**Kick-off: twin-zone palletizing finger gripper**

Our customers run four-axis palletizing robots that stack cartons on Euro pallets. Today someone must stop the cell to change tools, or fetch the empty pallet by truck. We want one gripper that picks cartons in two zones, fetches the next empty pallet and lays the slip sheets.

**Load**
- 10 kg in each zone, as one carton or as two side by side, lifted at up to 1.5 g.
- Cartons 150 to 330 mm wide, about 240 mm long and 300 mm tall.
- One empty pallet, 1200 x 800 x 144 mm, 25 kg.

**Motion**
- Zone centres adjustable in the cycle from 280 to 550 mm apart.
- Jaws and zones move at 200 mm/s.
- The load stays held at an emergency stop and when power or air fails.

**Fit**
- Robot flange ISO 9409-1-125-6-M10: 80 mm spigot recess, 10 mm dowel hole. The wrist turns +-180 degrees at 180 degrees/s, with 500 N m peak.
- The robot brings one hybrid cable (48 V at 50 A, 24 V, field bus, safety channels) and one air hose at 0.6 MPa.
- Finger tips at most 600 mm below the flange.
- At most 900 mm across the pallet's width while handling cartons, because of the cell's guards.
- At most 65 kg empty.

**Surroundings**
Indoors, several shifts a day, in cardboard dust.

**Business**
We build about 25 a year. It is a premium product: uptime counts for more than price. We are a machine shop for robot tooling. There is no money for moulds or dies, and our mill can't take a plate as long as this tool will be. Two fitters build each gripper on a bench, so it must arrive at the robot tested and go on quickly.

## Design

**What the loads ask**

A carton is held by friction on two faces. With friction 0.4 and a safety factor of 2, 10 kg at 1.5 g needs 10 x 9.81 x 1.5 x 2 / (2 x 0.4) = 368 N, so I design for 370 N a jaw. Either half of a zone may hold the whole 10 kg. An empty pallet puts 61 N on each of four hooks, or 92 N at 1.5 g.

**Two clamp modules under a backbone**

The zone spacing changes in the cycle, so two fixed clamps on one frame are out. I hang two straight modules across a backbone and move them in opposition, which keeps the tool balanced on the wrist. Their centres run from 246 to 622 mm apart.

For two cartons side by side, one wide jaw pair could squeeze both, but then a light carton and a heavy one hold each other up only by the friction between them. Four independent jaws need another drive in each module. A fixed middle comb gives each carton its own half for the price of one more comb. Between pads, each half opens from 128 to 369 mm.

That stroke sets the module's length. From the middle outwards come 36 for the bulkhead, 2 for a buffer, 78 for the jaw, 241 of travel, 2 for a buffer and 19 for the end plate: 378 mm, hence beams 760 long.

**One drive for three axes**

Air cylinders could give 370 N, but would need a linkage to keep two jaws in step and a lock to hold the grip when the air fails. A belt on a 24-tooth pulley needs 740 N x 11.5 mm = 8.5 N m, hence a gearbox. A ball screw of 5 mm lead needs 0.55 N m from a 200 W motor rated at 0.64.

The motor lies between the cheeks. Its belt, 24 to 30 teeth, turns a right-hand and a left-hand screw joined by an Oldham coupling. That gives 3000 / 60 / 1.25 x 5 = 200 mm/s and 432 N on each nut. Every axis uses the same set.

On the backbone, a loaded module of about 32 kg, swung at 311 mm radius and 180 degrees/s, pulls outwards with 98 N, against the same 432 N.

Each screw is fixed in its end plate by a double-row bearing and floats in the bulkhead. Two dowels carry the end plate's thrust into the cheeks. The grip's lever puts 370 N x 0.265 m / 2 = 49 N m on each guide block, so the modules get long blocks of size 15.

**Fingers that bend, pads that touch**

Carton walls are uneven, so each comb has six separate fingers. In 6.35 mm 7075 they bend 3.9 mm at 370 N, and with the holder's give I estimate 4.5. The rubber pads are 6 thick, so no bare finger meets the carton. Fingers of 5 mm would bend 8 mm and touch. The stress at the root is 62 N x 206 mm / 235 mm3 = 54 MPa.

**Arms for pallets and sheets**

Hooks that pass an 800 mm pallet can't stay out within 900 mm and above the finger tips. So each module has two swing arms, folded along it while cartons are handled. Each carries a hook and a suction cup.

The arm needs about 2.4 N m against its weight. A 32 mm cylinder with a 16 mm rod gives 0.6 MPa x 603 mm2 x 13.0 mm = 4.7 N m at the ends of travel, where the crank is weakest. Crank and cylinder fit between the cheeks.

Instead of a servo for each arm, the jaw sets the angle: the lowered arm lands on a steel bar on the comb holder. At 70 degrees the cups stand upright. At 111 degrees the hook tips clear the pallet by more than 20 mm on each side. As the jaws close, the arms come to 103 degrees and the hooks reach 40 mm under the deck. The load then hangs outboard of the pivots, so lost air lets the hooks move further under, not out.

The folded arm meets a hydraulic shock absorber, since it arrives too fast for a plain stop on a plastic bracket.

**Making 25 a year**

- Cheeks are too long for the mill, so they are routed from 16 mm 6061 plate, then tapped and reamed in a jig. The backbone's fall in an arc from 72 to 12 mm, as the bending does.
- Bulkheads, end plates, saddles and holders are milled 6061. Inside corners are R5 where the cutter leaves them.
- Combs are routed from 7075 plate, which leaves milled edges on the flexing fingers.
- Covers are laser-cut 5052; the arched ones are also bent and rolled.
- Rest bars are turned 42CrMo4. Arm shafts are 7075 bar.
- Cup and switch brackets are sintered PA12, which needs no mould for their odd angles.

Rails, screws, bearings, motors, cylinders, valves, ejectors and cups are bought.

**On the wrist**

A spigot centres the adapter. The flange's dowel stands in a radial slot and only sets the angle, so the distance between them can scatter. Six M10 screws hold by friction: 6 x 20 kN x 0.15 x 0.0625 m = 1125 N m, against 500. The tool's four M8 screws give 4 x 12 kN x 0.15 x 0.119 m = 857 N m.

**Cable and air**

The 14 mm cable and 8 mm hose stand in free loops over the wrist and plug in on the rear cover. A terminal box with three fuses feeds the motors. Bus and air go on through each module to its two valve blocks. The guide blocks are sealed against dust, and the ball nuts have wipers, as the screws lie open to it from below.

**Building and service**

Bulkheads and ribs go on one cheek, the second closes the frame, then the rails go on. The right carriage and screw come next, then motor and belt, and last the left carriage and screw. Modules are wired, hung under the saddles and tested on the bench. At the robot the tool takes four M8 screws from above, one plug and one hose. To change a belt, the coupling's left hub slides back and the disc drops out; no bearing is disturbed.

**Check against the brief**

- 10 kg a zone at 1.5 g: met, 432 N against 370. Friction on real cartons to be tested.
- Cartons 150 to 330 wide: met, 128 to 369. The fingers span 235 of their 240 length and reach 202 down their 300 height. Two side by side must be equally wide, as their jaws move together, and stand at least 19 mm apart for the middle comb. The brief grants neither, so this stays open and the buyer must be asked.
- Zones 280 to 550 apart: met, 246 to 622.
- 200 mm/s: met with no reserve, at the motor's full rated speed.
- Pallet of 25 kg, and slip sheets: to be tested.
- Holding without power or air: the motor's brake must hold 740 N x 5 / 2 pi x 0.86 / 1.25 = 0.41 N m. The arms rely on air trapped by a closed-centre valve. Both to be tested. Missed for slip sheets: the ejectors stop without air. A plain ejector would let air back to the cup at once, so these have a built-in non-return valve, and a blow-off port that opens only under pressure, as the switched-off valve vents its hose. But cardboard leaks, and cup and hose hold too little vacuum to make up for it. Before release, each cup must get a vacuum reservoir, which slows picking up and letting go a little. Its size has to be worked out from the measured leakage of real sheets, and then its place on the tool; the model still lacks the reservoirs. How long a sheet then stays up without air and power is to be tested.
- Tips within 600: met, 518.
- Within 900 across: met, 814 with the jaws fully open.
- 65 kg: the parts add up to about 61 kg including 6 for the wrist unit, so about 55 for the tool alone. Inside the limit, to be weighed.
- Flange and supply: met, 857 N m at the weaker joint against 500, and 45 A with all three motors at their peak against 50.
- Wrist +-180 degrees, several shifts in dust: life of cable, hose, guides and ball screws to be tested.
- Cost: not costed.

**Weak spots still open**

There is no slip clutch. At peak torque a jaw pushes with 1283 N, and with twice that if it alone is blocked. The rest bar stands 1283 N, with 1283 N x 115 mm / 331 mm3 = 445 MPa at its root against about 900 for hardened and tempered bar, but twice that brings it to its yield, and with a jammed hook the arm shaft is at its yield even at 1283 N. Only the driver's fixed torque limit prevents this. On both clamp motors the fitters set it to the rated 0.64 N m and lock it on the bench, before the first run; a jaw blocked alone then pushes with 2 x 432 = 864 N. On a single carton that would bend the fingers 10.5 mm, past their pads, so the driver must halve the torque for it. Nor does the limit catch the momentum of rotor and screws: how fast the jaws may close on lowered arms has to be worked out before release. At rated force the pads keep only about 0.7 mm between finger and carton. There is no carton sensor: the jaws find the carton by force and travel.

design.py (build123d, millimetres) builds the pieces and their assembly, and ends with product, the parts list, where each made piece names the folder of its shop programs. Its other words: bodies: what moves as one, the first standing still; joins: how the copies of a body hold; joints: a tree, each at 0 in the pose drawn; flexible: thin and springy; stops: copies that meet at the end of a range; loops: pins that close a linkage; couples: gears, screws, belts and cables; followers: pushed along until they touch; cables: drawn only; order: each copy with the way it comes from, and how far; show: about six seconds of the product at work; stands: false if it is held, hung or bolted down; mounted: what a wall, door or bench holds; prop: only held or worked on; part_of: the larger machine; yearly: how many are made in a year; spec: the ratings, loads, sizes and flows of such a product; drives: what moves each axis; tools: tool points with their payload. Part 1 of 3:

FILE: design.py
"""Twin-zone palletizing finger gripper: an arched backbone, two clamp modules and four swing arms."""

import math
from collections import defaultdict, namedtuple

from build123d import *


PX, NX, PY, NY, PZ, NZ = (1, 0, 0), (-1, 0, 0), (0, 1, 0), (0, -1, 0), (0, 0, 1), (0, 0, -1)
BOTH = (-1, 1)
PITCH = {2.5: 0.45, 3: 0.5, 4: 0.7, 5: 0.8, 6: 1, 8: 1.25, 10: 1.5}
CLEAR = {2.5: 2.9, 3: 3.4, 4: 4.5, 5: 5.5, 6: 6.6, 8: 9, 10: 11}
LEAD_IN, PILOT_PLAY = 0.3, 0.04  # chamfer at a seat's mouth, and how much smaller a pilot is
HEAD_SEAT = {4: (8, 4.5), 5: (9.5, 5.5), 6: (11, 6.5), 10: (17.5, 10.5)}
DOWEL_D, DOWEL_L, DOWEL_PRESS, DOWEL_ROOM = 6, 16, 0.03, 1.5  # a dowel is tight in one piece and slips into the other
DOWEL_TIGHT, DOWEL_SLIP, DOWEL_SLOT = DOWEL_D - DOWEL_PRESS, DOWEL_D + DOWEL_PRESS, 8  # of two dowels in different cheeks, one stands in a slot
SLEEVE_D, SLEEVE_L, SLEEVE_SEAT = 9, 4, (9.02, 2.1)  # centring sleeve round an M6 screw

# The three beams. A beam's own frame: X along it, Y across, z = 0 at the underside of its cheeks.
BEAM_END, BEAM_H, CHEEK_T = 380, 72, 16
Beam = namedtuple("Beam", "track rail_w rail_h rail_seat guide_l guide_w guide_h guide_holes screw screw_depth")
BACKBONE = Beam(59, 20, 17.5, (9.5, 8.5), 77.5, 44, 30, (36, 32), 5, 6)  # profile rail and block of size 20
MODULE = Beam(53, 15, 15, (7.5, 5.3), 76, 34, 28, (26, 26), 4, 5)  # profile rail and long block of size 15, tapped M4 x 5
GUIDE_GAP, GUIDE_PLAY = 4.5, 0.05
RAIL_END, RAIL_PITCH = 358, 60
RAIL_HOLES = [RAIL_PITCH * (k - 5.5) for k in range(12)]
ARCH_FROM, ARCH_R, NOSE_R = 190, 331, 20
BOLT_Z = (17, 52)
POCKET_DEPTH, POCKET_R = 14, 4
INNER_POCKETS = [[(42, 10), (219, 49), (219, 62), (42, 62)], [(118, 8), (219, 8), (219, 43), (118, 21)]]
ARCH_POCKETS = [[(233, 8), (335, 8), (233, 41)], [(233, 48), (316, 22), (316, 36), (275, 52), (233, 60)], [(323, 8), (368, 8), (323, 31)]]
MODULE_POCKETS = [[(233, 8), (278, 8), (278, 62), (233, 62)]]
LIGHT_HOLES = [(298, 32, 26), (332, 27, 22)]  # X, z, diameter
TIE_HOLES, TIE_Z, TIE_D = (90, 150, 210), 66.5, 3.4  # for cable ties
BULKHEAD_X, BULKHEAD_T, BULKHEAD_FOOT, BULKHEAD_LUG, BULKHEAD_DOWEL_Z = 28, 16, 6, 36, (27, 42)
NOTCH_Y, NOTCH_Z = 33, 58  # the backbone's leads are laid into its bulkheads' upper corners, plugs and all
RIB_X, RIB_T, RIB_Z, RIB_WALL = 226, 10, (8, 66), (19, 6)
RIB_WINDOW_AT, RIB_WINDOW = (-30, 34.5), (20, 24)  # lightens a module's rib
END_X, END_T, END_Z, EAR_H = 359, 19, (-34, 8), 21
END_RECESS_D, END_RECESS_DEPTH, END_SLOT = 28, 10, (64, 9, -6)
END_DOWEL_X, END_DOWEL_L, END_SCREW_X, END_BOSS = 5, 28, 13.5, (29, 7)  # two dowels take the ball screw's thrust
END_BUFFER = (2, 64, 6)
END_POCKET = (84, 23)
CORNER_R = 5  # inside corners that the 3/8 in cutter leaves
COVER_T, COVER_FROM, COVER_ROLL, COVER_BEND_R, COVER_PLAY = 1.52, 108, 33, 2, 0.4
REBATE = 2  # in the arched cheeks, for the covers to lie in
LIP_Z, LIP_SCREWS = -1, [(-30, 3.5), (30, 3.5)]
LID_X, LID_SCREW_X, DECK_X, EJECTOR_X = (86, 335), 105, (289, 311), (241, 263)
ELBOW_X, INLET_X, MODULE_ELBOW_X, ELBOW_THREAD, ELBOW_BORE, ELBOW_SPOUT = 178, 136, 190, 25, 19, (48, 31)
ELBOW_HOLE = ELBOW_THREAD + 0.5
AIR_INLET_Y, AIR_INLET_THREAD, AIR_INLET_SIZE, TEE = 33, 16, (22, 12), (22, 16)  # above and below the cover; drop and reach
GROMMETS, GROMMET_D = [(251, -28), (210, -29.5)], 24  # for the cylinder's leads, and for bus and air

# The drive of a beam: servo motor, 3M belt of 24 to 30 teeth, a right-hand and a left-hand ball screw 12 x 5
SPINDLE_Z, SPINDLE_D, LEAD, JOURNAL_D, JOURNAL_END, JOURNAL_PRESS = -12.5, 12, 5, 8, 377.5, 0.006  # journals k5
BEARING_D, BEARING_W, FLOAT_D = 22, 7, 22.02  # the inner bearing, a 608, floats in a plain bore H7
THRUST_W, SEAT_D, SHOULDER_D = 11, 21.98, 19  # the outer one, a double-row 30/8, is fixed in a seat N7 by shoulder and circlip
CIRCLIP, CIRCLIP_GROOVE = (17.5, 23, 1), (23, 1.1)  # DIN 472, 22 x 1
THRUST_NUT_X = END_X + END_T - END_RECESS_DEPTH - 2
THRUST_X = THRUST_NUT_X - THRUST_W
NUT_D, NUT_CIRCLE, NUT_FLANGE = 24, 32, 10
LUG_L, LUG_W, LUG_TOP = 32, 44, 4
BELT_SPAN, BELT_X, BELT_W = 50.9, 13, 9  # a belt of 183
BELT_SET, MOTOR_SLOT = 1.5, 4.8  # the motor's pilot and its four screws slide so far each way in slots, to tension the belt
MOTOR_Z = SPINDLE_Z + BELT_SPAN
MOTOR_FRAME, MOTOR_L, MOTOR_PILOT, MOTOR_CIRCLE, MOTOR_FLANGE, MOTOR_SHAFT = 60, 112, 50, 70, 7, 11  # face of a 60 mm servo motor
MOTOR_PULLEY, SPINDLE_PULLEY = (24, 22.2), (30, 27.9)  # teeth, outside diameter
PULLEY_X, MOTOR_SET_X = (BELT_X - 6, BELT_X + 10), 23
KEYS = {"Motor": (4, 16, 2.5), "Spindle": (2, 12, 1.2)}  # DIN 6885 A: square, length, depth in the shaft
KEY_X = {"Motor": 18, "Spindle": 15}
# An Oldham coupling joins the two screws. Its left hub slides back, the disc drops out, and a belt passes between the hubs.
HUB_D, HUB_L, DISC_L, TANG, HUB_SCREW = 20, 10, 8, (5, 3.5), (6.5, -2)
DISC_PLAY, JOURNAL_BACK = 0.2, 1  # the left hub is set to a feeler gauge, and each journal ends inside its hub
HUB_FACE = {"Right": PULLEY_X[0] - HUB_L, "Left": HUB_L + DISC_L + DISC_PLAY - PULLEY_X[0]}
BEARING_X = {"Right": PULLEY_X[1], "Left": BULKHEAD_X + BULKHEAD_T / 2 - BEARING_W}
MOTOR_NM, MOTOR_PEAK_NM, MOTOR_RPM, EFFICIENCY = 0.64, 1.9, 3000, 0.86
BELT_RATIO = SPINDLE_PULLEY[0] / MOTOR_PULLEY[0]
NEWTONS_PER_NM = BELT_RATIO * EFFICIENCY * 2000 * math.pi / LEAD / 2  # on each of the two nuts: 675
SLIDE_SPEED = MOTOR_RPM / 60 / BELT_RATIO * LEAD
FACE_X = BULKHEAD_X + BULKHEAD_T / 2
MOTOR_HOLES = [(a * MOTOR_CIRCLE / math.sqrt(8), b * MOTOR_CIRCLE / math.sqrt(8)) for a in BOTH for b in BOTH]
NUT_HOLES = [(a * NUT_CIRCLE / 2 * math.cos(math.pi / 6), b * NUT_CIRCLE / 4) for a in BOTH for b in BOTH]

# Plugs and leads
SOCKET_L, POWER_SOCKET, BUS_SOCKET = 8, (0, -14), (-17, 8)  # the last two on the motor's back
PLUGS = {"Supply": (23, 28, 60), "Bus": (12, 14.5, 42), "Sensor": (8, 9.5, 28)}  # thread, diameter, length
MOTOR_PLUG, MOTOR_PLUG_TURN = (17, 21, 38, 28), 48  # thread, diameter, to the bend, from the bend; how far the shift motor's is turned
BOX, BOX_Z, BOX_FLOOR, BOX_SCREW, GLAND_L = (44, 94, 52), 6, 4, (41, 34.5), 20  # terminal box behind the rear rib
GLANDS = {"supply": (13, 26, 22), "module B": (-14, 26, 18), "shift": (14, 47.5, 18), "module A": (-14, 47.5, 18)}  # Y, z, diameter
LANE_Y, LANE_Z = {"shift": 41.5, "module A": -46, "air": -37.5}, 63.5  # along the backbone, through its notches
CROSS_Y, CROSS_Z = 22, (67, 76)  # bus and air cross a module along the motor's upper corners and through the spacer, clear of its screws

# The arm's wrist, which carries the tool, and the adapter; the flange face is ISO 9409-1-125-6-M10
FLANGE_D, FLANGE_H, FLANGE_CIRCLE, SPIGOT_D, SPIGOT_H, FLANGE_DOWEL, HOLLOW_D = 160, 28, 125, 80, 5, 10, 50
WRIST_D, WRIST_H, TRUNK_Y = 220, 54, 11
CABLE_LOOP, HOSE_LOOP, CABLE_BOW = 110, 60, 80  # heights over the wrist, and the radius on which the cable comes to its plug
ADAPTER_L, ADAPTER_T, ADAPTER_EAR, ADAPTER_SCREW_X, ADAPTER_BORE = 228, 18, 10, 103, 66
FLANGE_HOLES = [(FLANGE_CIRCLE / 2 * math.cos(k * math.pi / 3), FLANGE_CIRCLE / 2 * math.sin(k * math.pi / 3)) for k in range(6)]
FLANGE_PIN = (FLANGE_CIRCLE / 2 * math.cos(math.pi / 6), FLANGE_CIRCLE / 4)
FLANGE_PIN_L, FLANGE_PIN_DEPTH, FLANGE_PIN_ROOM = 20, 12, 0.6  # the dowel, its hole in the flange, and the room at its free end
FLANGE_SLOT = (FLANGE_DOWEL + PILOT_PLAY, 14)  # the spigot centres the adapter; the dowel, in this radial slot, only clocks it
FLANGE_SLOT_DEPTH = FLANGE_PIN_L - FLANGE_PIN_DEPTH + FLANGE_PIN_ROOM

# Saddles
MODULE_Y, SHIFT_IN = 131, 8
SADDLE_L, SADDLE_W, SADDLE_T, SADDLE_LIP, SADDLE_LIP_TOP = 92, 170, 14, 3.5, -10
SPACER_H, SPACER_WINDOW, SPACER_SEAT = 22, (160, 50), (11, 8.5)
SPACER_DOWN_Y, SPACER_UP = 33, (60, 37.5)  # screws into the module's bulkheads, and into the saddle
DOWN_SLEEVES = [(BULKHEAD_X, s * SPACER_DOWN_Y) for s in BOTH]
UP_SLEEVES = [(s * SPACER_UP[0], s * SPACER_UP[1]) for s in BOTH]
STOP_Z = -BACKBONE.guide_h - SADDLE_T / 2
STOP_L = MODULE_Y - SHIFT_IN - SADDLE_L / 2 - FACE_X
MODULE_DROP = BACKBONE.guide_h + SADDLE_T + SPACER_H + BEAM_H

# Jaws and combs
COMB_X, COMB_T, COMB_L = 299, 6.35, 251
PAD_T, PAD_EYE = 6, 24  # fingers and holder give 4.5 at the grip and 5.3 at the drive's rated force, so only the pads touch
FINGERS, FINGER_PITCH, FINGER_W, NECK_W, TIP_H, TIP_FLARE, EYE_D = 6, 40, 35, 19, 26, 8, 14
BAR_L, BAR_H, BAR_T, BAR_SEAT = 240, 29, 8, (15, 3)
COMB_SCREWS = (-90, -30, 30, 90)
JAW_X, JAW_L, JAW_W, JAW_T = 233, 78, 144, 10
HOLDER_T, HOLDER_H, TONGUE_T, TONGUE_WINDOW = 14, 30, 14, (72, 66)
TONGUE_L = COMB_X - JAW_X + JAW_L / 2
TONGUE_SCREWS = [(JAW_X - COMB_X + a * 28, b * MODULE.track) for a in BOTH for b in BOTH]  # from the comb
HOLDER_Z = -MODULE.guide_h - JAW_T
COMB_DROP = 1  # top of the comb below the top of its holder
# A rest bar bears the drive's stall, 1283 N at 115 mm: 450 MPa in its root, and 5 kN on each of the plate's two screws
REST_D, REST_L, REST_ROOT, REST_PRESS = 15.875, {"Long": 157, "Short": 62}, 15, 0.045  # 5/8 in bar
REST_X, REST_PLATE_T, REST_BOSS, REST_BACK = 10, 20, 26, 23
REST_SCREWS, REST_DOWEL, REST_TAP = [(-17, -7), (-17, -23)], (-6, -15), 16.5
REST_DROP = 21
HANGER_W, HANGER_T, HANGER_TOP, MIDDLE_T, HANGER_SCREW_X = 2 * FACE_X, 10, 66, 8, 27
FINGER_Y = [FINGER_PITCH * (k - (FINGERS - 1) / 2) for k in range(FINGERS)]
CARTON, CARTON_DROP, SET_DOWN = (284, 240, 300), 88, 215
PAYLOAD_KG, GRIP_N = 10, 370  # a zone, at 1.5 g with friction 0.4 and a safety factor of 2
HANG = MODULE_DROP + CARTON_DROP + CARTON[2]  # z = 0 is the held carton's underside

# Swing arms. An arm's own frame: origin on its shaft, X toward its tip. Rods and tubes are inch stock: 5/16, 9/16, 5/8, 3/4.
PIVOT_X, PIVOT_Z, ARM_Y = 355, 48, {"Long": 255, "Short": 156}
SHAFT_D, SHAFT_BORE, BUSH_BORE, BUSH_D, BUSH_OUT = 15.875, 15.97, 16, 18, 1  # the hard coat takes 0.03 of each play
BUSH_FLANGE = (24, 1)  # lies on the cheek's inner face, and takes the collar's thrust
COLLAR, COLLAR_SCREW, SPLIT = (30, 11), (11.5, 4), 0.5  # collars and crank are split, and go on once the shaft is in
LEVER_L, LEVER_T, LEVER_Z, SLIT, CLAMP_Z = 40, 30, (-22, 78), 1.6, -14.5
STOP_ROD_Z, STOP_ROD_D, STOP_ROD_END, STOP_ROD_ROOT, STOP_ROD_PRESS = 65, 14.287, 72, 12, 0.045
TUBE_Z, TUBE_D, TUBE_WALL, TUBE_BORE, PLUG_L = 25, 19.05, 2.4, 19.25, 20  # drawn tube strays by 0.08
CUSHION_X, CUSHION_L, CUSHION_D = 95, 35, 23  # the sleeve with which the tube lands on the rest bar
STAY_Z, STAY_D, STAY_BORE, STAY_SOCKET = 50, 14.287, 14.45, 10
BRACE_X, BRACE_L, BRACE_T, BRACE_LUG, BRACE_Z, BRACE_TOE = 170, 60, 25, 25, (-41, 12.5, 36), (18, 8)
HOOK_X, HOOK_L, HOOK_Y, HOOK_T, HOOK_Z, HOOK_BOSS = 486, 38, 25, 24, (-23, 33), 28
HOOK_D, HOOK_DEPTH, HOOK_LEGS, HOOK_LEAN, HOOK_BEND_R, HOOK_SET_Z = 7.938, 26, (32, 38), 15, 16, (25, 14)
SPRING_PIN_D, SPRING_PIN_L, END_TAP = 5, 24, 14
BRACKET_X, BRACKET_L, BRACKET_D, BRACKET_SCREW_Z, EYE_T = 329, 28, 32, 18, 10
HOOK_BORE, HOOK_WINDOW = 8, 17
STALK_AT, STALK_SLOPE, STALK_L, NECK_L, CUP_L, CUP_D = (34, 14, -44), 20, 89, 43, 26, 54
G18, G18_PITCH = 9.728, 0.907
CUPS_DOWN, SWING = 90 - STALK_SLOPE, 111
REST_BELOW, REST_OFF = PIVOT_Z - HOLDER_Z + REST_DROP, TUBE_Z - (CUSHION_D + REST_D) / 2
JAW_CUPS, JAW_OPEN = (  # where the jaw stands to let the arm come so far; open, it is 3 short of its buffer
    math.ceil(PIVOT_X - COMB_X - REST_X - (REST_BELOW * math.cos(a) + REST_OFF) / math.sin(a)) for a in map(math.radians, (CUPS_DOWN, SWING)))

# The drive of an arm, inside the module: a compact cylinder on the rib, a yoke, and a crank with a cam roller
CYLINDER_Y, CYLINDER_Z, CYLINDER_W, CYLINDER_L, CYLINDER_HOLES, CYLINDER_SEAT = 10, 31, 45, 63, 34, (9, 7)
CYLINDER_BORE, STROKE, ROD_D, ROD_OUT, ROD_TAP, CYLINDER_PORTS, BANJO = 32, 40, 16, 7, 13, (7.5, 52.5), (12, 14)
CRANK_R, CRANK_T, CRANK_HUB, CRANK_END, CRANK_SCREW_X, CRANK_CAP_H, AIR_MPA = 23, 12, 36, 16, 12.5, 12, 0.6
ROLLER_D, ROLLER_W, ROLLER_STUD, ROLLER_GAP, ROLLER_PLAY = 16, 11, (6, 16), 0.6, 0.1  # cam follower KR 16
YOKE_T, YOKE_Z, YOKE_PRONG, YOKE_BRIDGE = 14, (-21, 7.5), 8, 6
STUD_IN, YOKE_TAP, JAM_NUT_T = 10.5, 12.5, 4  # the yoke is backed off on its stud, by up to a turn, until it is upright, and locked by a nut
CRANK_PIN_D, CRANK_PIN_L, CRANK_PIN_FROM = 5, 24, -7.5  # lies along the arm, where the rest bar's force doesn't strain the shaft
CRANK_PIN_HOLE, CRANK_PIN_SEAT = CRANK_PIN_D + 0.1, CRANK_PIN_D + DOWEL_PRESS  # in the shaft, and in the crank
CRANK_X, CRANK_Z = CRANK_R * math.sin(math.radians(SWING / 2)), -CRANK_R * math.cos(math.radians(SWING / 2))
CRANK_Y = CYLINDER_Y + YOKE_T / 2 + ROLLER_GAP + CRANK_T / 2
CYLINDER_X, SPARE_STROKE = RIB_X + RIB_T / 2, STROKE / 2 - CRANK_X + PITCH[8] / 2  # the arm folded, the yoke screwed right home
ROD_END = CYLINDER_L + ROD_OUT + SPARE_STROKE
YOKE_SLOT = PIVOT_X - CRANK_X - CYLINDER_X - ROD_END - JAM_NUT_T
CYLINDER_SCREWS = [(a * CYLINDER_HOLES / 2, b * CYLINDER_HOLES / 2) for a in BOTH for b in BOTH]
SWING_NM = AIR_MPA * math.pi * (CYLINDER_BORE**2 - ROD_D**2) / 4 * -CRANK_Z / 1000  # the least: pulling, at either end

# What stands on a module's lids
DECK_Z, DECK_MID = BEAM_H + COVER_T, sum(DECK_X) / 2
FOOT_H, FLAG_T, FLAG_W, FLAG_H, FLAG_Y = 14, 8, 54, 50, -12
SHOE_L, SHOE_LIP, LIP_CHAMFER = 15, 4, 0.8  # beyond the lid the bracket stands on the cheek, and hooks over its outer edge
BUFFER_L, BUFFER_Y = 28, 81  # a shock absorber M8 x 1; its face stops the arm, and two nuts set that level with the air on
BUFFER_STROKE, BUFFER_ROD, BUFFER_PISTON = 5, (2.5, 12), (5, 3)  # diameter and length of the last two
SWITCH_L, SWITCH_GAP, SWITCH_WALL_Y = 30, 1, 58  # it looks at the stop rod's end; two nuts set the gap
EJECTOR, EJECTOR_PORT_Z, EJECTOR_PITCH, PORT_L = (54, 20, 32), 23, 18, 4
VALVES, VALVE_PITCH, VALVE_ROWS = (34, 88, 48), 28, (14, 34)
VALVE_BACK, VALVE_INPUTS = {"bus": -28, "air": -6, "ejector": 12, "cylinder": 30}, (10, 24, 38)  # Y of each pair of ports, z of the inputs
VALVE_Y = -MODULE.track - VALVE_PITCH / 2


def gap(beam):
    """Clear width between the cheeks."""
    return 2 * beam.track - CHEEK_T


def outside(beam):
    """Y of a cheek's outer face."""
    return beam.track + CHEEK_T / 2


def guide_holes(beam):
    along, across = beam.guide_holes
    return [(a * along / 2, b * across / 2) for a in BOTH for b in BOTH]


# Features. "way" is the side from which a hole is entered.
def bore(points, way, d, depth):
    with Locations(*[Plane(p, z_dir=way) for p in points]):
        Cylinder(d / 2, depth, align=(Align.CENTER, Align.CENTER, Align.MAX), mode=Mode.SUBTRACT)


def seat(points, way, d, depth):
    """A bore that takes a bearing, a pilot or a shaft."""
    bore(points, way, d, depth)
    with Locations(*[Plane(p, z_dir=way) for p in points]):
        Cone(d / 2, d / 2 + LEAD_IN, LEAD_IN, align=(Align.CENTER, Align.CENTER, Align.MAX), mode=Mode.SUBTRACT)


def blind(points, way, d, depth):
    """A drilled hole with its point."""
    bore(points, way, d, depth)
    with Locations(*[Plane(p, z_dir=way).offset(-depth) for p in points]):
        Cone(0, d / 2, 0.3 * d, align=(Align.CENTER, Align.CENTER, Align.MAX), mode=Mode.SUBTRACT)


def tap(points, way, m, depth):
    bore(points, way, m, depth)
    bore(points, way, round(m - PITCH[m], 1), depth + 2 * PITCH[m])


def counterbore(points, way, m, depth):
    bore(points, way, CLEAR[m], depth)
    bore(points, way, *HEAD_SEAT[m])


def dowel_hole(points, way, d, length=DOWEL_L / 2):
    blind(points, way, d, length + DOWEL_ROOM)


def slot(points, way, along, width, length, depth):
    with BuildSketch(*[Plane(p, x_dir=along, z_dir=way) for p in points]) as sketch:
        SlotOverall(length, width)
    extrude(sketch.sketch, -depth, mode=Mode.SUBTRACT)


def boss(points, way, d, length):
    with Locations(*[Plane(p, z_dir=way) for p in points]):
        Cylinder(d / 2, length, align=(Align.CENTER, Align.CENTER, Align.MIN))


def block(x, y, z, mode=Mode.ADD):
    with Locations((min(x), min(y), min(z))):
        Box(abs(x[1] - x[0]), abs(y[1] - y[0]), abs(z[1] - z[0]), align=Align.MIN, mode=mode)


def span(size):
    return (-size / 2, size / 2)


def outline(corners, plane=Plane.XY):
    """A sketch through corners (u, v) or (u, v, radius)."""
    with BuildSketch() as sketch:
        Polygon(*[c[:2] for c in corners], align=None)
        for u, v, *radius in corners:
            if radius:
                fillet(sketch.vertices().sort_by_distance((u, v, 0))[0], radius[0])
    return plane * sketch.sketch


def mirrored(half):
    """The corners of a whole outline, from those of its half at positive u."""
    return half + [(-u, *rest) for u, *rest in reversed(half)]


def turned(corners):
    """Revolves an outline of (radius, z) about Z."""
    revolve(outline(corners, Plane.XZ), Axis.Z)


# ---- Beams
def cheek_features(beam, pockets):
    """What both kinds of cheek have. The outer face looks to -Y."""
    face = -CHEEK_T / 2
    for corners in INNER_POCKETS + pockets:
        for s in BOTH:
            pocket = outline([(s * x, z, POCKET_R) for x, z in corners], Plane.XZ.offset(-face))
            extrude(pocket, POCKET_DEPTH, dir=PY, mode=Mode.SUBTRACT)
    counterbore([(s * BULKHEAD_X, face, z) for s in BOTH for z in BOLT_Z], NY, 6, CHEEK_T)
    counterbore([(s * RIB_X, face, z) for s in BOTH for z in BOLT_Z], NY, 5, CHEEK_T)
    tap([(x, 0, 0) for x in RAIL_HOLES], NZ, beam.screw, 10)
    tap([(s * (END_X + END_SCREW_X), 0, 0) for s in BOTH], NZ, 5, 11)
    dowel_hole([(s * (END_X + END_DOWEL_X), 0, 0) for s in BOTH], NZ, DOWEL_TIGHT, END_DOWEL_L - EAR_H)
    dowel_hole([(s * BULKHEAD_X, -face, z) for s in BOTH for z in BULKHEAD_DOWEL_Z], PY, DOWEL_SLIP)


def cover_path():
    """Of the arched cover's outer face: the straight between roll and lip, and the height at which the lip begins."""
    a, r = math.radians(COVER_ROLL), COVER_BEND_R + COVER_T
    straight = (END_X + END_T + COVER_T - ARCH_FROM - ARCH_R * math.sin(a) - r * (1 - math.sin(a))) / math.cos(a)
    return straight, BEAM_H - ARCH_R * (1 - math.cos(a)) - straight * math.sin(a) - r * math.cos(a)


def cover_band(start, outer, inner):
    """A strip that follows the arched cover, between two depths under its outer face."""
    straight, lip = cover_path()[0], END_X + END_T + COVER_T
    with BuildSketch() as band:
        with BuildLine():
            for depth in (outer, inner):
                flat = Line((start, BEAM_H - depth), (ARCH_FROM, BEAM_H - depth))
                roll = JernArc(flat @ 1, flat % 1, ARCH_R - depth, -COVER_ROLL)
                run = Line(roll @ 1, roll @ 1 + (roll % 1) * straight)
                bend = JernArc(run @ 1, run % 1, COVER_BEND_R + COVER_T - depth, COVER_ROLL - 90)
                Line(bend @ 1, (lip - depth, LIP_Z))
            Line((start, BEAM_H - outer), (start, BEAM_H - inner))
            Line((lip - outer, LIP_Z), (lip - inner, LIP_Z))
        make_face()
    return Plane.XZ * band.sketch


def make_arched_cheek():
    end_h = BEAM_H - ARCH_R + math.sqrt(ARCH_R**2 - (BEAM_END - ARCH_FROM) ** 2)
    with BuildPart() as cheek:
        with BuildSketch(Plane.XZ):
            with BuildLine():
                Polyline((ARCH_FROM, BEAM_H), (0, BEAM_H), (0, 0), (BEAM_END, 0), (BEAM_END, end_h))
                TangentArc((ARCH_FROM, BEAM_H), (BEAM_END, end_h), tangent=(1, 0))
            make_face()
            mirror(about=Plane.YZ)
        extrude(amount=CHEEK_T / 2, both=True)
        rebate = Pos(0, CHEEK_T / 2, 0) * cover_band(0, -5, COVER_T + 0.1)
        for half in (rebate, rebate.mirror(Plane.YZ)):
            extrude(half, REBATE, dir=NY, mode=Mode.SUBTRACT)
        cheek_features(BACKBONE, ARCH_POCKETS)
        bore([(s * x, -CHEEK_T / 2, TIE_Z) for s in BOTH for x in TIE_HOLES], NY, TIE_D, CHEEK_T)
        tap([(s * ADAPTER_SCREW_X, 0, BEAM_H) for s in BOTH], PZ, 8, 15)
        dowel_hole([(0, 0, BEAM_H)], PZ, DOWEL_TIGHT)
    return cheek.part


def make_module_cheek():
    face = -CHEEK_T / 2
    with BuildPart() as cheek:
        extrude(outline(mirrored([(BEAM_END, 0), (BEAM_END, BEAM_H, NOSE_R)]), Plane.XZ), CHEEK_T / 2, both=True)
        cheek_features(MODULE, MODULE_POCKETS)
        for x, z, d in LIGHT_HOLES:
            bore([(s * x, face, z) for s in BOTH], NY, d, CHEEK_T)
        seat([(s * PIVOT_X, -face, PIVOT_Z) for s in BOTH], PY, BUSH_D, CHEEK_T)
        tap([(s * x, 0, BEAM_H) for s in BOTH for x in (LID_SCREW_X, *EJECTOR_X, *DECK_X)], PZ, 4, 14)
    return cheek.part


def bulkhead(beam, top, bottom):
    """Carries a ball screw's inner bearing. One of a pair takes the motor; a driver reaches its screws through the other's slots."""
    half, face = gap(beam) / 2, BULKHEAD_T / 2
    shoulder = [(half, NOTCH_Z), (NOTCH_Y, NOTCH_Z, CORNER_R), (NOTCH_Y, top)] if beam is BACKBONE else [(half, top)]
    with BuildPart() as plate:
        corners = [(BULKHEAD_LUG / 2, bottom, 6), (BULKHEAD_LUG / 2, BULKHEAD_FOOT, 6), (half, BULKHEAD_FOOT), *shoulder]
        extrude(outline(mirrored(corners), Plane.YZ), face, both=True)
        slot([(face, 0, MOTOR_Z)], PX, PZ, MOTOR_PILOT, MOTOR_PILOT + 2 * BELT_SET, BULKHEAD_T)
        chamfer(plate.faces().sort_by(Axis.X)[-1].inner_wires()[0].edges(), LEAD_IN)
        slot([(face, y, MOTOR_Z + z) for y, z in MOTOR_HOLES], PX, PZ, MOTOR_SLOT, MOTOR_SLOT + 2 * BELT_SET, BULKHEAD_T)
        seat([(face, 0, SPINDLE_Z)], PX, FLOAT_D, BULKHEAD_T)
        for s in BOTH:
            tap([(0, s * half, z) for z in BOLT_Z], (0, s, 0), 6, 12.5)
            dowel_hole([(0, s * half, z) for z in BULKHEAD_DOWEL_Z], (0, s, 0), DOWEL_TIGHT)
        if beam is BACKBONE:
            bore([(face, 0, STOP_Z)], PX, 6, BULKHEAD_T)  # M6
        else:
            tap([(0, s * SPACER_DOWN_Y, top) for s in BOTH], PZ, 6, 13.5)
            seat([(0, s * SPACER_DOWN_Y, top) for s in BOTH], PZ, *SLEEVE_SEAT)
    return plate.part


def make_backbone_bulkhead():
    return bulkhead(BACKBONE, BEAM_H - 1, STOP_Z - 7)


def make_module_bulkhead():
    return bulkhead(MODULE, BEAM_H, SPINDLE_Z - 16)


def rib(beam):
    """Ties the cheeks; a module's also carries an arm's cylinder, the backbone's the terminal box."""
    (low, high), (side, rim) = RIB_Z, RIB_WALL
    with BuildPart() as plate:
        with BuildSketch(Plane.YZ):
            with Locations((0, (low + high) / 2)):
                Rectangle(gap(beam), high - low)
                if beam is BACKBONE:
                    RectangleRounded(gap(beam) - 2 * side, high - low - 2 * rim, 8, mode=Mode.SUBTRACT)
            if beam is BACKBONE:
                with Locations(*[(s * BOX_SCREW[0], BOX_SCREW[1]) for s in BOTH]):
                    Circle(4 / 2, mode=Mode.SUBTRACT)  # M4
            else:
                with Locations(RIB_WINDOW_AT):
                    RectangleRounded(*RIB_WINDOW, 8, mode=Mode.SUBTRACT)
                with Locations(*[(CYLINDER_Y + y, CYLINDER_Z + z) for y, z in CYLINDER_SCREWS]):
                    Circle(5 / 2, mode=Mode.SUBTRACT)  # M5
        extrude(amount=RIB_T / 2, both=True)
        for s in BOTH:
            tap([(0, s * gap(beam) / 2, z) for z in BOLT_Z], (0, s, 0), 5, 12)
    return plate.part


def make_backbone_rib():
    return rib(BACKBONE)


def make_module_rib():
    return rib(MODULE)


def end_plate(beam):
    """Holds a ball screw's fixed bearing and ends the carriage's travel."""
    (bottom, top), middle, edge = END_Z, gap(beam) / 2 - CORNER_R, outside(beam)
    with BuildPart() as plate:
        corners = [(middle, bottom, 2), (middle, -EAR_H, CORNER_R), (edge, -EAR_H), (edge, 0), (middle, 0, CORNER_R), (middle, top)]
        extrude(outline(mirrored(corners), Plane.YZ), END_T, dir=PX)
        with BuildSketch(Plane.YZ.offset(END_T)):
            if beam is BACKBONE:
                with Locations((0, SPINDLE_Z)):
                    RectangleRounded(*END_POCKET, 5)
            else:
                with Locations((0, SPINDLE_Z - 2)):
                    Circle(END_RECESS_D / 2)
                with Locations((0, END_SLOT[2])):
                    SlotOverall(*END_SLOT[:2])
        extrude(amount=-END_RECESS_DEPTH, mode=Mode.SUBTRACT)
        boss([(0, 0, SPINDLE_Z)], NX, *END_BOSS)
        seat([(-END_BOSS[1], 0, SPINDLE_Z)], NX, SEAT_D, END_BOSS[1] + THRUST_NUT_X - END_X)
        bore([(THRUST_X - END_X, 0, SPINDLE_Z)], PX, *CIRCLIP_GROOVE)
        bore([(0, 0, SPINDLE_Z)], NX, SHOULDER_D, END_T)
        bore([(END_SCREW_X, s * beam.track, 0) for s in BOTH], PZ, CLEAR[5], EAR_H)
        bore([(END_DOWEL_X, -beam.track, 0)], PZ, DOWEL_SLIP, EAR_H)
        slot([(END_DOWEL_X, beam.track, 0)], PZ, PY, DOWEL_SLIP, DOWEL_SLOT, EAR_H)
        if beam is BACKBONE:
            tap([(END_T, y, z) for y, z in LIP_SCREWS], PX, 3, 8)
    return plate.part


def make_backbone_end():
    return end_plate(BACKBONE)


def make_module_end():
    return end_plate(MODULE)


def make_end_buffer():
    thickness, length, height = END_BUFFER
    with BuildPart() as buffer:
        with BuildSketch():
            RectangleRounded(length, height, 1)
        extrude(amount=thickness)
    return buffer.part


FRONT_HOLES = [(ELBOW_X, 0, ELBOW_HOLE)]  # X, Y, diameter
REAR_HOLES = FRONT_HOLES + [(INLET_X, 0, ELBOW_HOLE), (INLET_X, AIR_INLET_Y, AIR_INLET_THREAD + 0.5)]


def arched_cover(holes):
    """Tucks under the adapter; two screws at its lip free it."""
    with BuildPart() as cover:
        extrude(cover_band(COVER_FROM, 0, COVER_T), gap(BACKBONE) / 2 + REBATE - COVER_PLAY, both=True)
        for x, y, d in holes:
            bore([(x, y, BEAM_H)], PZ, d, COVER_T)
        bore([(END_X + END_T + COVER_T, y, z) for y, z in LIP_SCREWS], PX, CLEAR[3], COVER_T)
    return cover.part


def make_front_cover():
    return arched_cover(FRONT_HOLES)


def make_rear_cover():
    return arched_cover(REAR_HOLES)


def lid(side):
    """Flat cover of a module's half; the one at +X takes the conduit elbow."""
    with BuildPart() as sheet:
        with BuildSketch():
            with Locations((side * sum(LID_X) / 2, 0)):
                RectangleRounded(LID_X[1] - LID_X[0], 2 * outside(MODULE), 2)
            with Locations(*[(side * x, s * MODULE.track) for x in (LID_SCREW_X, *DECK_X) for s in BOTH]):
                Circle(CLEAR[4] / 2, mode=Mode.SUBTRACT)
            with Locations(*[(side * x, MODULE.track) for x in EJECTOR_X]):
                Circle(CLEAR[4] / 2, mode=Mode.SUBTRACT)
            with Locations(*[(side * x, y) for x, y in GROMMETS]):
                Circle(GROMMET_D / 2, mode=Mode.SUBTRACT)
            if side > 0:
                with Locations((MODULE_ELBOW_X, 0)):
                    Circle(ELBOW_HOLE / 2, mode=Mode.SUBTRACT)
        extrude(amount=COVER_T)
    return sheet.part


def make_motor_lid():
    return lid(1)


def make_plain_lid():
    return lid(-1)


def make_adapter():
    with BuildPart() as adapter:
        with BuildSketch():
            RectangleRounded(ADAPTER_L, 2 * outside(BACKBONE), 8)
        extrude(amount=ADAPTER_EAR)
        with BuildSketch():
            Circle(FLANGE_D / 2)
            Rectangle(ADAPTER_L, 2 * outside(BACKBONE), mode=Mode.INTERSECT)
        extrude(amount=ADAPTER_T)
        boss([(0, 0, ADAPTER_T)], PZ, SPIGOT_D - PILOT_PLAY, SPIGOT_H)  # spigot of ISO 9409-1-125-6-M10
        chamfer(adapter.edges().sort_by(Axis.Z)[-1], LEAD_IN)
        bore([(0, 0, 0)], NZ, ADAPTER_BORE, ADAPTER_T + SPIGOT_H)
        counterbore([(x, y, 0) for x, y in FLANGE_HOLES], NZ, 10, ADAPTER_T)
        slot([(*FLANGE_PIN, ADAPTER_T)], PZ, (*FLANGE_PIN, 0), *FLANGE_SLOT, FLANGE_SLOT_DEPTH)
        chamfer(adapter.edges(Select.LAST).group_by(Axis.Z)[-1], LEAD_IN)
        bore([(a * ADAPTER_SCREW_X, b * BACKBONE.track, 0) for a in BOTH for b in BOTH], NZ, CLEAR[8], ADAPTER_EAR)
        bore([(0, -BACKBONE.track, 0)], NZ, DOWEL_SLIP, ADAPTER_T)
        slot([(0, BACKBONE.track, 0)], NZ, PY, DOWEL_SLIP, DOWEL_SLOT, ADAPTER_T)
    return adapter.part


# ---- Carriages
def carriage_features(beam, thickness):
    """The ball nut's lug, and the screws of both guide blocks."""
    corners = [(LUG_W / 2, -beam.guide_h), (LUG_W / 2, LUG_TOP)]
    extrude(outline(mirrored(corners), Plane.YZ), LUG_L / 2, both=True)
    seat([(LUG_L / 2, 0, SPINDLE_Z)], PX, NUT_D, LUG_L)
    tap([(LUG_L / 2, y, SPINDLE_Z + z) for y, z in NUT_HOLES], PX, 4, 10)
    under = -beam.guide_h - thickness
    counterbore([(x, s * beam.track + y, under) for s in BOTH for x, y in guide_holes(beam)], NZ, beam.screw, thickness)


def make_saddle():
    top = -BACKBONE.guide_h
    with BuildPart() as saddle:
        block(span(SADDLE_L), span(SADDLE_W), (top - SADDLE_T, SADDLE_LIP_TOP))
        block(span(SADDLE_L), span(SADDLE_W - 2 * SADDLE_LIP), (top, SADDLE_LIP_TOP), Mode.SUBTRACT)
        carriage_features(BACKBONE, SADDLE_T)
        with BuildSketch(Plane.XY.offset(top)):
            with GridLocations(SADDLE_L - 30, 0, 2, 1):
                RectangleRounded(18, 68, 5)
        extrude(amount=-SADDLE_T, mode=Mode.SUBTRACT)
        holes = [(a * SPACER_UP[1], b * SPACER_UP[0], top - SADDLE_T) for a in BOTH for b in BOTH]
        bore(holes, NZ, 6, SADDLE_T)  # M6
        seat(holes, NZ, *SLEEVE_SEAT)
    return saddle.part


def make_spacer():
    with BuildPart() as spacer:
        with BuildSketch():
            RectangleRounded(SADDLE_W, SADDLE_L, 2)
            RectangleRounded(*SPACER_WINDOW, 6, mode=Mode.SUBTRACT)
            RectangleRounded(BULKHEAD_X + 10, SADDLE_L - 10, 6, mode=Mode.SUBTRACT)
        extrude(amount=SPACER_H)
        for (x, y), z, way in (((BULKHEAD_X, SPACER_DOWN_Y), SPACER_H, PZ), (SPACER_UP, 0, NZ)):
            holes = [(a * x, b * y, z) for a in BOTH for b in BOTH]
            bore(holes, way, CLEAR[6], SPACER_H)
            bore(holes, way, *SPACER_SEAT)
        seat([(x, y, 0) for x, y in DOWN_SLEEVES], NZ, *SLEEVE_SEAT)
        seat([(x, y, SPACER_H) for x, y in UP_SLEEVES], PZ, *SLEEVE_SEAT)
    return spacer.part


def make_jaw_plate():
    with BuildPart() as jaw:
        with BuildSketch(Plane.XY.offset(HOLDER_Z)):
            RectangleRounded(JAW_L, JAW_W, 3)
        extrude(amount=JAW_T)
        carriage_features(MODULE, JAW_T)
        bore([(COMB_X - JAW_X + x, y, HOLDER_Z) for x, y in TONGUE_SCREWS], NZ, 6, JAW_T)  # M6
    return jaw.part


def holder_bar():
    """The bar that a comb is clamped to: its face is X = 0, its top z = 0."""
    block((-HOLDER_T, 0), span(BAR_L), (-HOLDER_H, 0))
    holes, depth = [(0, y, -COMB_DROP - BAR_H / 2) for y in COMB_SCREWS], HOLDER_T + 3
    bore(holes, PX, 8, depth)  # M8
    blind(holes, PX, 6.8, depth + 2 * PITCH[8])


def make_comb_holder():
    end = BAR_L / 2
    with BuildPart() as holder:
        half = [(0, end), (-REST_BACK, end), (-REST_BACK, JAW_W / 2, 12), (-TONGUE_L, JAW_W / 2, 3)]
        extrude(outline(half + [(x, -y, *r) for x, y, *r in reversed(half)]), TONGUE_T, dir=NZ)
        half = [(-1, end), (-REST_BACK, end), (-REST_BACK, end - 22, 3), (-HOLDER_T, end - 32, 10)]
        extrude(outline(half + [(x, -y, *r) for x, y, *r in reversed(half)]), HOLDER_H, dir=NZ)  # thick ends for the rest plate
        holder_bar()
        counterbore([(x, y, -TONGUE_T) for x, y in TONGUE_SCREWS], NZ, 6, TONGUE_T)
        with BuildSketch():
            with Locations((-REST_BACK - TONGUE_WINDOW[0] / 2, 0)):
                RectangleRounded(*TONGUE_WINDOW, 8)
        extrude(amount=-TONGUE_T, mode=Mode.SUBTRACT)
        for s in BOTH:
            tap([(x, s * end, z) for x, z in REST_SCREWS], (0, s, 0), 6, REST_TAP)
            dowel_hole([(REST_DOWEL[0], s * end, REST_DOWEL[1])], (0, s, 0), DOWEL_SLIP)
    return holder.part


def make_middle_holder():
    edge, x = outside(MODULE) + HANGER_T, COMB_T / 2
    with BuildPart() as holder:
        block((x - HANGER_W / 2, x + HANGER_W / 2), span(2 * edge), (0, MIDDLE_T))
        block((-HOLDER_T, 0), span(BAR_L), (0, MIDDLE_T))
        fillet([e for e in holder.edges().filter_by(Axis.Z) if abs(abs(e.center().Y) - edge) < 0.1], 8.5)
        holder_bar()
        bore([(x + a * HANGER_SCREW_X, b * (edge - HANGER_T / 2), MIDDLE_T) for a in BOTH for b in BOTH], PZ, CLEAR[5], MIDDLE_T)
    return holder.part


def make_hanger():
    bottom = HOLDER_Z + MIDDLE_T
    with BuildPart() as hanger:
        with BuildSketch(Plane.XZ):
            with Locations((0, (bottom + HANGER_TOP) / 2)):
                RectangleRounded(HANGER_W, HANGER_TOP - bottom, 2)
            with Locations((0, sum(BOLT_Z) / 2)):
                RectangleRounded(HANGER_W / 2, BOLT_Z[1] - BOLT_Z[0] + 8, 8, mode=Mode.SUBTRACT)
        extrude(amount=HANGER_T / 2, both=True)
        bore([(s * BULKHEAD_X, HANGER_T / 2, z) for s in BOTH for z in BOLT_Z], PY, CLEAR[6], HANGER_T)
        tap([(s * HANGER_SCREW_X, 0, bottom) for s in BOTH], NZ, 5, 14)
    return hanger.part


# ---- Combs
def tip_corners(y):
    """One side of a finger's widened tip, from the neck down; y is that side's direction."""
    return [(y * NECK_W / 2, TIP_H + TIP_FLARE, 6), (y * FINGER_W / 2, TIP_H, 3), (y * FINGER_W / 2, 0, 3)]


def make_comb():
    slit = FINGER_PITCH - FINGER_W
    root = -BAR_H - slit / 2
    with BuildPart() as comb:
        corners = [(FINGER_Y[0] - FINGER_W / 2, 0)]
        for y in FINGER_Y:
            tip = tip_corners(-1) + tip_corners(1)[::-1]
            corners += [(y - FINGER_W / 2, root), *[(y + u, v - COMB_L, r) for u, v, r in tip], (y + FINGER_W / 2, root)]
        extrude(outline(corners + [(FINGER_Y[-1] + FINGER_W / 2, 0)]), COMB_T, dir=PZ)
        bore([(y + FINGER_PITCH / 2, root, COMB_T) for y in FINGER_Y[:-1]], PZ, slit, COMB_T)
        bore([(y, TIP_H / 2 + 2 - COMB_L, COMB_T) for y in FINGER_Y], PZ, EYE_D, COMB_T)
        bore([(y, -BAR_H / 2, COMB_T) for y in COMB_SCREWS], PZ, CLEAR[8], COMB_T)
    return comb.part


def make_finger_pad():
    with BuildPart() as pad:
        with BuildSketch():
            with Locations((0, TIP_H / 2)):
                RectangleRounded(FINGER_W - 1, TIP_H - 1, 3)
            with Locations((0, TIP_H / 2 + 2)):
                SlotOverall(PAD_EYE, EYE_D, mode=Mode.SUBTRACT)
        extrude(amount=PAD_T)
    return pad.part


def make_clamp_bar():
    with BuildPart() as bar:
        with BuildSketch():
            RectangleRounded(BAR_L, BAR_H, 2)
        extrude(amount=BAR_T)
        holes = [(y, 0, BAR_T) for y in COMB_SCREWS]
        bore(holes, PZ, CLEAR[8], BAR_T)
        bore(holes, PZ, *BAR_SEAT)
    return bar.part

def make_rest_plate():
    front, bottom, side = REST_X + REST_BOSS / 2, -REST_DROP - REST_BOSS / 2, REST_PLATE_T / 2
    with BuildPart() as plate:
        corners = [(-REST_BACK, 0, 2), (0, 0, 5), (front, 10 - REST_DROP, 10), (front, bottom, 12), (0, bottom, 5), (-REST_BACK, -HOLDER_H, 2)]
        extrude(outline(corners, Plane.XZ), side, both=True)
        bore([(x, side, z) for x, z in REST_SCREWS], PY, CLEAR[6], REST_PLATE_T)
        bore([(REST_DOWEL[0], side, REST_DOWEL[1])], PY, DOWEL_TIGHT, REST_PLATE_T)
        for s in BOTH:
            seat([(REST_X, s * side, -REST_DROP)], (0, s, 0), REST_ROOT, side)
    return plate.part


def rooted_rod(d, length, root_d, root_l):
    """A rod with a press seat at z = 0."""
    r, root = d / 2, root_d / 2
    turned([(0, 0), (root - 0.5, 0), (root, 0.5), (root, root_l), (r, root_l), (r, length - 0.5), (r - 0.5, length), (0, length)])


def rest_bar(length):
    """The lowered arm lies against it, so the jaw sets the arm's angle."""
    with BuildPart() as bar:
        rooted_rod(REST_D, length, REST_ROOT + REST_PRESS, REST_PLATE_T)
    return bar.part


def make_long_rest_bar():
    return rest_bar(REST_L["Long"])


def make_short_rest_bar():
    return rest_bar(REST_L["Short"])


# ---- Swing arms
def shaft_length(kind):
    return ARM_Y[kind] + LEVER_T / 2 + outside(MODULE)


def stop_rod_length(kind):
    return ARM_Y[kind] + LEVER_T / 2 - STOP_ROD_END


def rod(d, length):
    r = d / 2
    turned([(0, 0), (r - 0.5, 0), (r, 0.5), (r, length - 0.5), (r - 0.5, length), (0, length)])


def arm_shaft(kind):
    with BuildPart() as shaft:
        rod(SHAFT_D, shaft_length(kind))
        tap([(0, 0, 0)], NZ, 6, END_TAP)
        bore([(SHAFT_D / 2, 0, ARM_Y[kind] + LEVER_T / 2 - CRANK_Y)], PX, CRANK_PIN_HOLE, SHAFT_D)
        bore([(SHAFT_D / 2, 0, LEVER_T / 2)], PX, SPRING_PIN_D, SHAFT_D)
    return shaft.part


def make_long_shaft():
    return arm_shaft("Long")


def make_short_shaft():
    return arm_shaft("Short")


def stop_rod(kind):
    """The folded arm rests with it on the buffer."""
    with BuildPart() as stop:
        rooted_rod(STOP_ROD_D, stop_rod_length(kind), STOP_ROD_ROOT + STOP_ROD_PRESS, LEVER_T)
    return stop.part


def make_long_stop_rod():
    return stop_rod("Long")


def make_short_stop_rod():
    return stop_rod("Short")


def make_crank():
    """Lies against the shaft from inside the module; a dowel slips through the shaft into it, and the cap clamps it and shuts the dowel in."""
    half, r = CRANK_HUB / 2, CRANK_END / 2
    end, bottom = CRANK_X + r, CRANK_Z - r
    with BuildPart() as crank:
        corners = [(SPLIT, half), (SPLIT, bottom), (end, bottom, r), (end, CRANK_Z + r, r), (CRANK_END, half, 3)]
        extrude(outline(corners, Plane.XZ), CRANK_T / 2, both=True)
        bore([(0, CRANK_T / 2, 0)], PY, SHAFT_BORE, CRANK_T)
        bore([(CRANK_X, CRANK_T / 2, CRANK_Z)], PY, ROLLER_STUD[0], CRANK_T)
        dowel_hole([(0, 0, 0)], NX, CRANK_PIN_SEAT, CRANK_PIN_FROM + CRANK_PIN_L)
        tap([(SPLIT, 0, s * CRANK_SCREW_X) for s in BOTH], NX, 4, 9)
    return crank.part


def make_crank_cap():
    with BuildPart() as cap:
        extrude(outline(mirrored([(CRANK_HUB / 2, SPLIT), (CRANK_HUB / 2, CRANK_CAP_H, 1)]), Plane.XZ), CRANK_T / 2, both=True)
        bore([(0, CRANK_T / 2, 0)], PY, SHAFT_BORE, CRANK_T)
        counterbore([(s * CRANK_SCREW_X, 0, CRANK_CAP_H) for s in BOTH], PZ, 4, CRANK_CAP_H)
    return cap.part


def make_yoke():
    (bottom, top), half = YOKE_Z, (ROLLER_D + ROLLER_PLAY) / 2
    end, floor = YOKE_SLOT + half + YOKE_PRONG, bottom + YOKE_BRIDGE
    with BuildPart() as yoke:
        fork = [(YOKE_SLOT + half, top, 1), (YOKE_SLOT + half, floor, 6), (YOKE_SLOT - half, floor, 6), (YOKE_SLOT - half, top, 1)]
        extrude(outline([(0, -top), (YOKE_SLOT / 2, bottom, 6), (end, bottom, 6), (end, top, 2), *fork, (0, top)], Plane.XZ), YOKE_T / 2, both=True)
        tap([(0, 0, 0)], NX, 8, YOKE_TAP)
    return yoke.part


def make_lever_block(slit=True):
    back, front, side = -LEVER_L / 2, LEVER_L / 2, LEVER_T / 2
    with BuildPart() as lever:
        extrude(outline(mirrored([(front, LEVER_Z[0], 2), (front, LEVER_Z[1], 5)]), Plane.XZ), side, both=True)
        for s in BOTH:
            seat([(0, s * side, 0)], (0, s, 0), SHAFT_BORE, side)
            seat([(0, s * side, STOP_ROD_Z)], (0, s, 0), STOP_ROD_ROOT, side)
        seat([(front, 0, TUBE_Z)], PX, TUBE_BORE, front)
        seat([(front, 0, STAY_Z)], PX, STAY_BORE, STAY_SOCKET)
        bore([(back, 0, TUBE_Z)], NX, CLEAR[6], LEVER_L)
        counterbore([(back, 0, STAY_Z)], NX, 6, LEVER_L)
        bore([(back, 0, 0)], NX, SPRING_PIN_D, LEVER_L)
        counterbore([(back, 0, CLAMP_Z)], NX, 5, front)
        bore([(front, 0, CLAMP_Z)], PX, 5, front)  # M5
        if slit:
            block(span(SLIT), span(LEVER_T), (LEVER_Z[0], 0), Mode.SUBTRACT)
    return lever.part


TUBE_L = HOOK_X + HOOK_L / 2
STAY_FROM = LEVER_L / 2 - STAY_SOCKET
STAY_L = BRACE_X + BRACE_L / 2 - BRACE_LUG + STAY_SOCKET - STAY_FROM


def make_arm_tube():
    with BuildPart() as tube:
        with BuildSketch(Plane.YZ):
            Circle(TUBE_D / 2)
            Circle(TUBE_D / 2 - TUBE_WALL, mode=Mode.SUBTRACT)
        extrude(amount=TUBE_L)
        bore([(BRACE_X, TUBE_D / 2, 0)], PY, SPRING_PIN_D, TUBE_D)
        bore([(HOOK_X, 0, TUBE_D / 2)], PZ, SPRING_PIN_D, TUBE_D)
    return tube.part


PLUG_D = TUBE_D - 2 * TUBE_WALL - 0.1


def make_tube_plug():
    with BuildPart() as plug:
        rod(PLUG_D, PLUG_L)
        bore([(0, 0, 0)], NZ, 6, PLUG_L)  # M6
    return plug.part


def make_stay():
    with BuildPart() as stay:
        rod(STAY_D, STAY_L)
        tap([(0, 0, 0)], NZ, 6, END_TAP)
        tap([(0, 0, STAY_L)], PZ, 6, END_TAP)
    return stay.part


def make_brace():
    (bottom, step, top), (toe_l, toe_h), end = BRACE_Z, BRACE_TOE, BRACE_L / 2
    lug, stay_z = end - BRACE_LUG, STAY_Z - TUBE_Z
    with BuildPart() as brace:
        corners = [(-end, bottom, 30), (end + toe_l, bottom, 3), (end + toe_l, bottom + toe_h, 3), (end, bottom + toe_h, 8), (end, top, 3), (lug, top, 3), (lug, step, CORNER_R), (-end, step, 1)]
        extrude(outline(corners, Plane.XZ), BRACE_T / 2, both=True)
        seat([(-end, 0, 0)], NX, TUBE_BORE, BRACE_L)
        seat([(lug, 0, stay_z)], NX, STAY_BORE, STAY_SOCKET)
        bore([(end, 0, stay_z)], PX, CLEAR[6], BRACE_LUG)
        bore([(0, BRACE_T / 2, 0)], PY, SPRING_PIN_D, BRACE_T)
    return brace.part


def make_hook_block():
    (bottom, top), half = HOOK_Z, HOOK_BOSS / 2
    inner, outer = HOOK_Y - HOOK_T / 2, HOOK_Y + HOOK_T / 2
    with BuildPart() as hook:
        corners = [(-half, -half, 5), (inner, -half, CORNER_R), (inner, bottom, 2), (outer, bottom, 3), (outer, top, 3), (inner, top, 3), (inner, half, CORNER_R), (-half, half, 5)]
        extrude(outline(corners, Plane.YZ), HOOK_L / 2, both=True)
        for s in BOTH:
            seat([(s * HOOK_L / 2, 0, 0)], (s, 0, 0), TUBE_BORE, HOOK_L / 2)
        bore([(HOOK_L / 2, HOOK_Y, bottom + 13)], PX, HOOK_WINDOW, HOOK_L)
        bore([(0, 0, half)], PZ, SPRING_PIN_D, HOOK_BOSS)
        blind([(0, HOOK_Y, top)], PZ, HOOK_BORE, HOOK_DEPTH)
        bore([(0, outer, z) for z in HOOK_SET_Z], PY, 5, HOOK_T / 2)  # M5
    return hook.part


def make_hook_pin():
    """Reaches 40 under the deck of an empty pallet, with the arm at 103 degrees."""
    with BuildPart() as pin:
        with BuildLine(Plane.XZ):
            shank = Line((0, 0), (0, HOOK_LEGS[0]))
            bend = JernArc((0, HOOK_LEGS[0]), (0, 1), HOOK_BEND_R, HOOK_LEAN)
            Line(bend @ 1, bend @ 1 + (bend % 1) * HOOK_LEGS[1])
        with BuildSketch():
            Circle(HOOK_D / 2)
        sweep()
        chamfer([e for f in pin.faces().filter_by(GeomType.PLANE) for e in f.edges()], 1)
    return pin.part


def stalk_plane(side):
    """Front face of the cup bracket's eye; its Z runs along the stalk."""
    x, y, z = STALK_AT
    slope = math.radians(STALK_SLOPE)
    return Plane((x, side * y, z), x_dir=PY, z_dir=(math.cos(slope), 0, -math.sin(slope)))


def cup_bracket(side):
    half, r = BRACKET_L / 2, BRACKET_D / 2
    with BuildPart() as bracket:
        boss([(-half, 0, 0)], PX, BRACKET_D, BRACKET_L)
        block(span(BRACKET_L), span(18), (0, BRACKET_SCREW_Z + 6))
        web = [(-half, 0), (-half, -64, 10), (26, -64, 3), (34, -40), (36, -32, 2), (half, -24, 8), (half, 0)]
        extrude(outline(web, Plane.XZ.offset(side * 4)), 10, dir=(0, -side, 0))
        with BuildSketch(stalk_plane(side)):
            with Locations((-side * 7, 0)):
                RectangleRounded(42, 26, 6)
            Circle(6.2, mode=Mode.SUBTRACT)
        extrude(amount=-EYE_T)
        bore([(half, 0, 0)], PX, TUBE_BORE, BRACKET_L)
        block(span(BRACKET_L), span(2), (0, r + 10), Mode.SUBTRACT)
        bore([(0, 9, BRACKET_SCREW_Z)], PY, CLEAR[4], 18)
    return bracket.part


def make_left_cup_bracket():
    return cup_bracket(1)


def make_right_cup_bracket():
    return cup_bracket(-1)


def switch_bracket(side):
    """Stands on the outer cheek, and holds the folded arm's buffer and switch."""
    end = BEAM_END - DECK_MID
    with BuildPart() as bracket:
        side_view = [(-20, 0), (end, 0), (end, FLAG_H), (end - FLAG_T, FLAG_H), (end - FLAG_T, FOOT_H, 10), (-20, FOOT_H, 2)]
        extrude(outline([(side * x, *rest) for x, *rest in side_view], Plane.XZ), 9, both=True)
        block((side * (end - FLAG_T), side * end), (FLAG_Y, FLAG_Y + FLAG_W), (0, FLAG_H))
        counterbore([(side * (x - DECK_MID), 0, FOOT_H) for x in DECK_X], PZ, 4, FOOT_H)
        x, y, z = PIVOT_X - DECK_MID, SWITCH_WALL_Y - MODULE.track, PIVOT_Z + STOP_ROD_Z - DECK_Z
        root = x - 10
        wall = [(root, FLAG_H), (root, FOOT_H, 10), (root - 12, FOOT_H), (root - 12, 0), (end, 0), (end, FLAG_H)]
        extrude(outline([(side * u, *rest) for u, *rest in wall], Plane.XZ.offset(-y)), FLAG_T, dir=PY)
        shoe = (side * root, side * (root + SHOE_L))
        block(shoe, span(CHEEK_T), (-COVER_T, 0))
        block(shoe, (CHEEK_T / 2, y + FLAG_T), (-COVER_T - SHOE_LIP, 0))
        chamfer(bracket.edges().filter_by(Axis.X).group_by(Axis.Z)[0].sort_by(Axis.Y)[0], LIP_CHAMFER)
        bore([(side * x, y, z)], NY, 8.5, FLAG_T)
        bore([(side * end, BUFFER_Y - MODULE.track, z)], (side, 0, 0), 8.5, FLAG_T)
    return bracket.part


def make_left_switch_bracket():
    return switch_bracket(-1)


def make_right_switch_bracket():
    return switch_bracket(1)


# ---- Bought units
def rail_section(beam, play=0):
    w, h = beam.rail_w / 2 + play, beam.rail_h
    half = [(w, 0), (w, -0.35 * h - play), (w - 2, -0.5 * h - play), (w - 2, -0.6 * h + play), (w, -0.75 * h + play), (w, -h - play)]
    return outline(mirrored(half), Plane.YZ)


def make_rail(beam):
    with BuildPart() as rail:
        extrude(rail_section(beam), RAIL_END, both=True)
        holes = [(x, 0, -beam.rail_h) for x in RAIL_HOLES]
        bore(holes, NZ, CLEAR[beam.screw], beam.rail_h)
        bore(holes, NZ, *beam.rail_seat)
    return rail.part


def make_guide_block(beam):
    with BuildPart() as guide:
        block(span(beam.guide_l - 16), span(beam.guide_w), (-beam.guide_h, -GUIDE_GAP))
        block(span(beam.guide_l), span(beam.guide_w - 1), (0.5 - beam.guide_h, -GUIDE_GAP))
        extrude(rail_section(beam, GUIDE_PLAY), beam.guide_l, both=True, mode=Mode.SUBTRACT)
        bore([(x, y, -beam.guide_h) for x, y in guide_holes(beam)], NZ, beam.screw, beam.screw_depth)
        boss([(-beam.guide_l / 2, 0, 6 - beam.guide_h)], NX, 6, 6)  # grease nipple
        boss([(beam.guide_l / 2, 0, 6 - beam.guide_h)], PX, 6, 0.8)  # and the other end's plug
    return guide.part


def keyway(kind, x, shaft_d):
    size, length, depth = KEYS[kind]
    slot([(x, 0, -shaft_d / 2)], NZ, PX, size, length, depth)


def hub_keyway(kind, shaft_d):
    size, _, depth = KEYS[kind]
    block((0, FACE_X), span(size), (0, depth - size - shaft_d / 2 - 0.2), Mode.SUBTRACT)


def make_key(kind):
    size, length, _ = KEYS[kind]
    with BuildPart() as key:
        with BuildSketch():
            SlotOverall(length, size)
        extrude(amount=-size)
    return key.part


def make_ball_screw(hand):
    start, bearing = HUB_FACE[hand] + JOURNAL_BACK, BEARING_X[hand]
    with BuildPart() as screw:
        boss([(start, 0, 0)], PX, JOURNAL_D - 0.02, bearing - start)
        boss([(bearing, 0, 0)], PX, JOURNAL_D + JOURNAL_PRESS, THRUST_NUT_X - bearing)
        boss([(bearing + BEARING_W, 0, 0)], PX, SPINDLE_D, THRUST_X - bearing - BEARING_W)
        boss([(THRUST_NUT_X, 0, 0)], PX, JOURNAL_D, JOURNAL_END - THRUST_NUT_X)
        if hand == "Right":
            keyway("Spindle", KEY_X["Spindle"], JOURNAL_D)
    return screw.part


def make_ball_nut():
    with BuildPart() as nut:
        with BuildSketch(Plane.YZ):
            Circle(20)
            Rectangle(40, 30, mode=Mode.INTERSECT)
        extrude(amount=NUT_FLANGE)
        boss([(0, 0, 0)], NX, NUT_D - PILOT_PLAY, LUG_L)
        bore([(NUT_FLANGE, 0, 0)], PX, SPINDLE_D + 0.1, LUG_L + NUT_FLANGE)
        bore([(NUT_FLANGE, y, z) for y, z in NUT_HOLES], PX, CLEAR[4], NUT_FLANGE)
    return nut.part
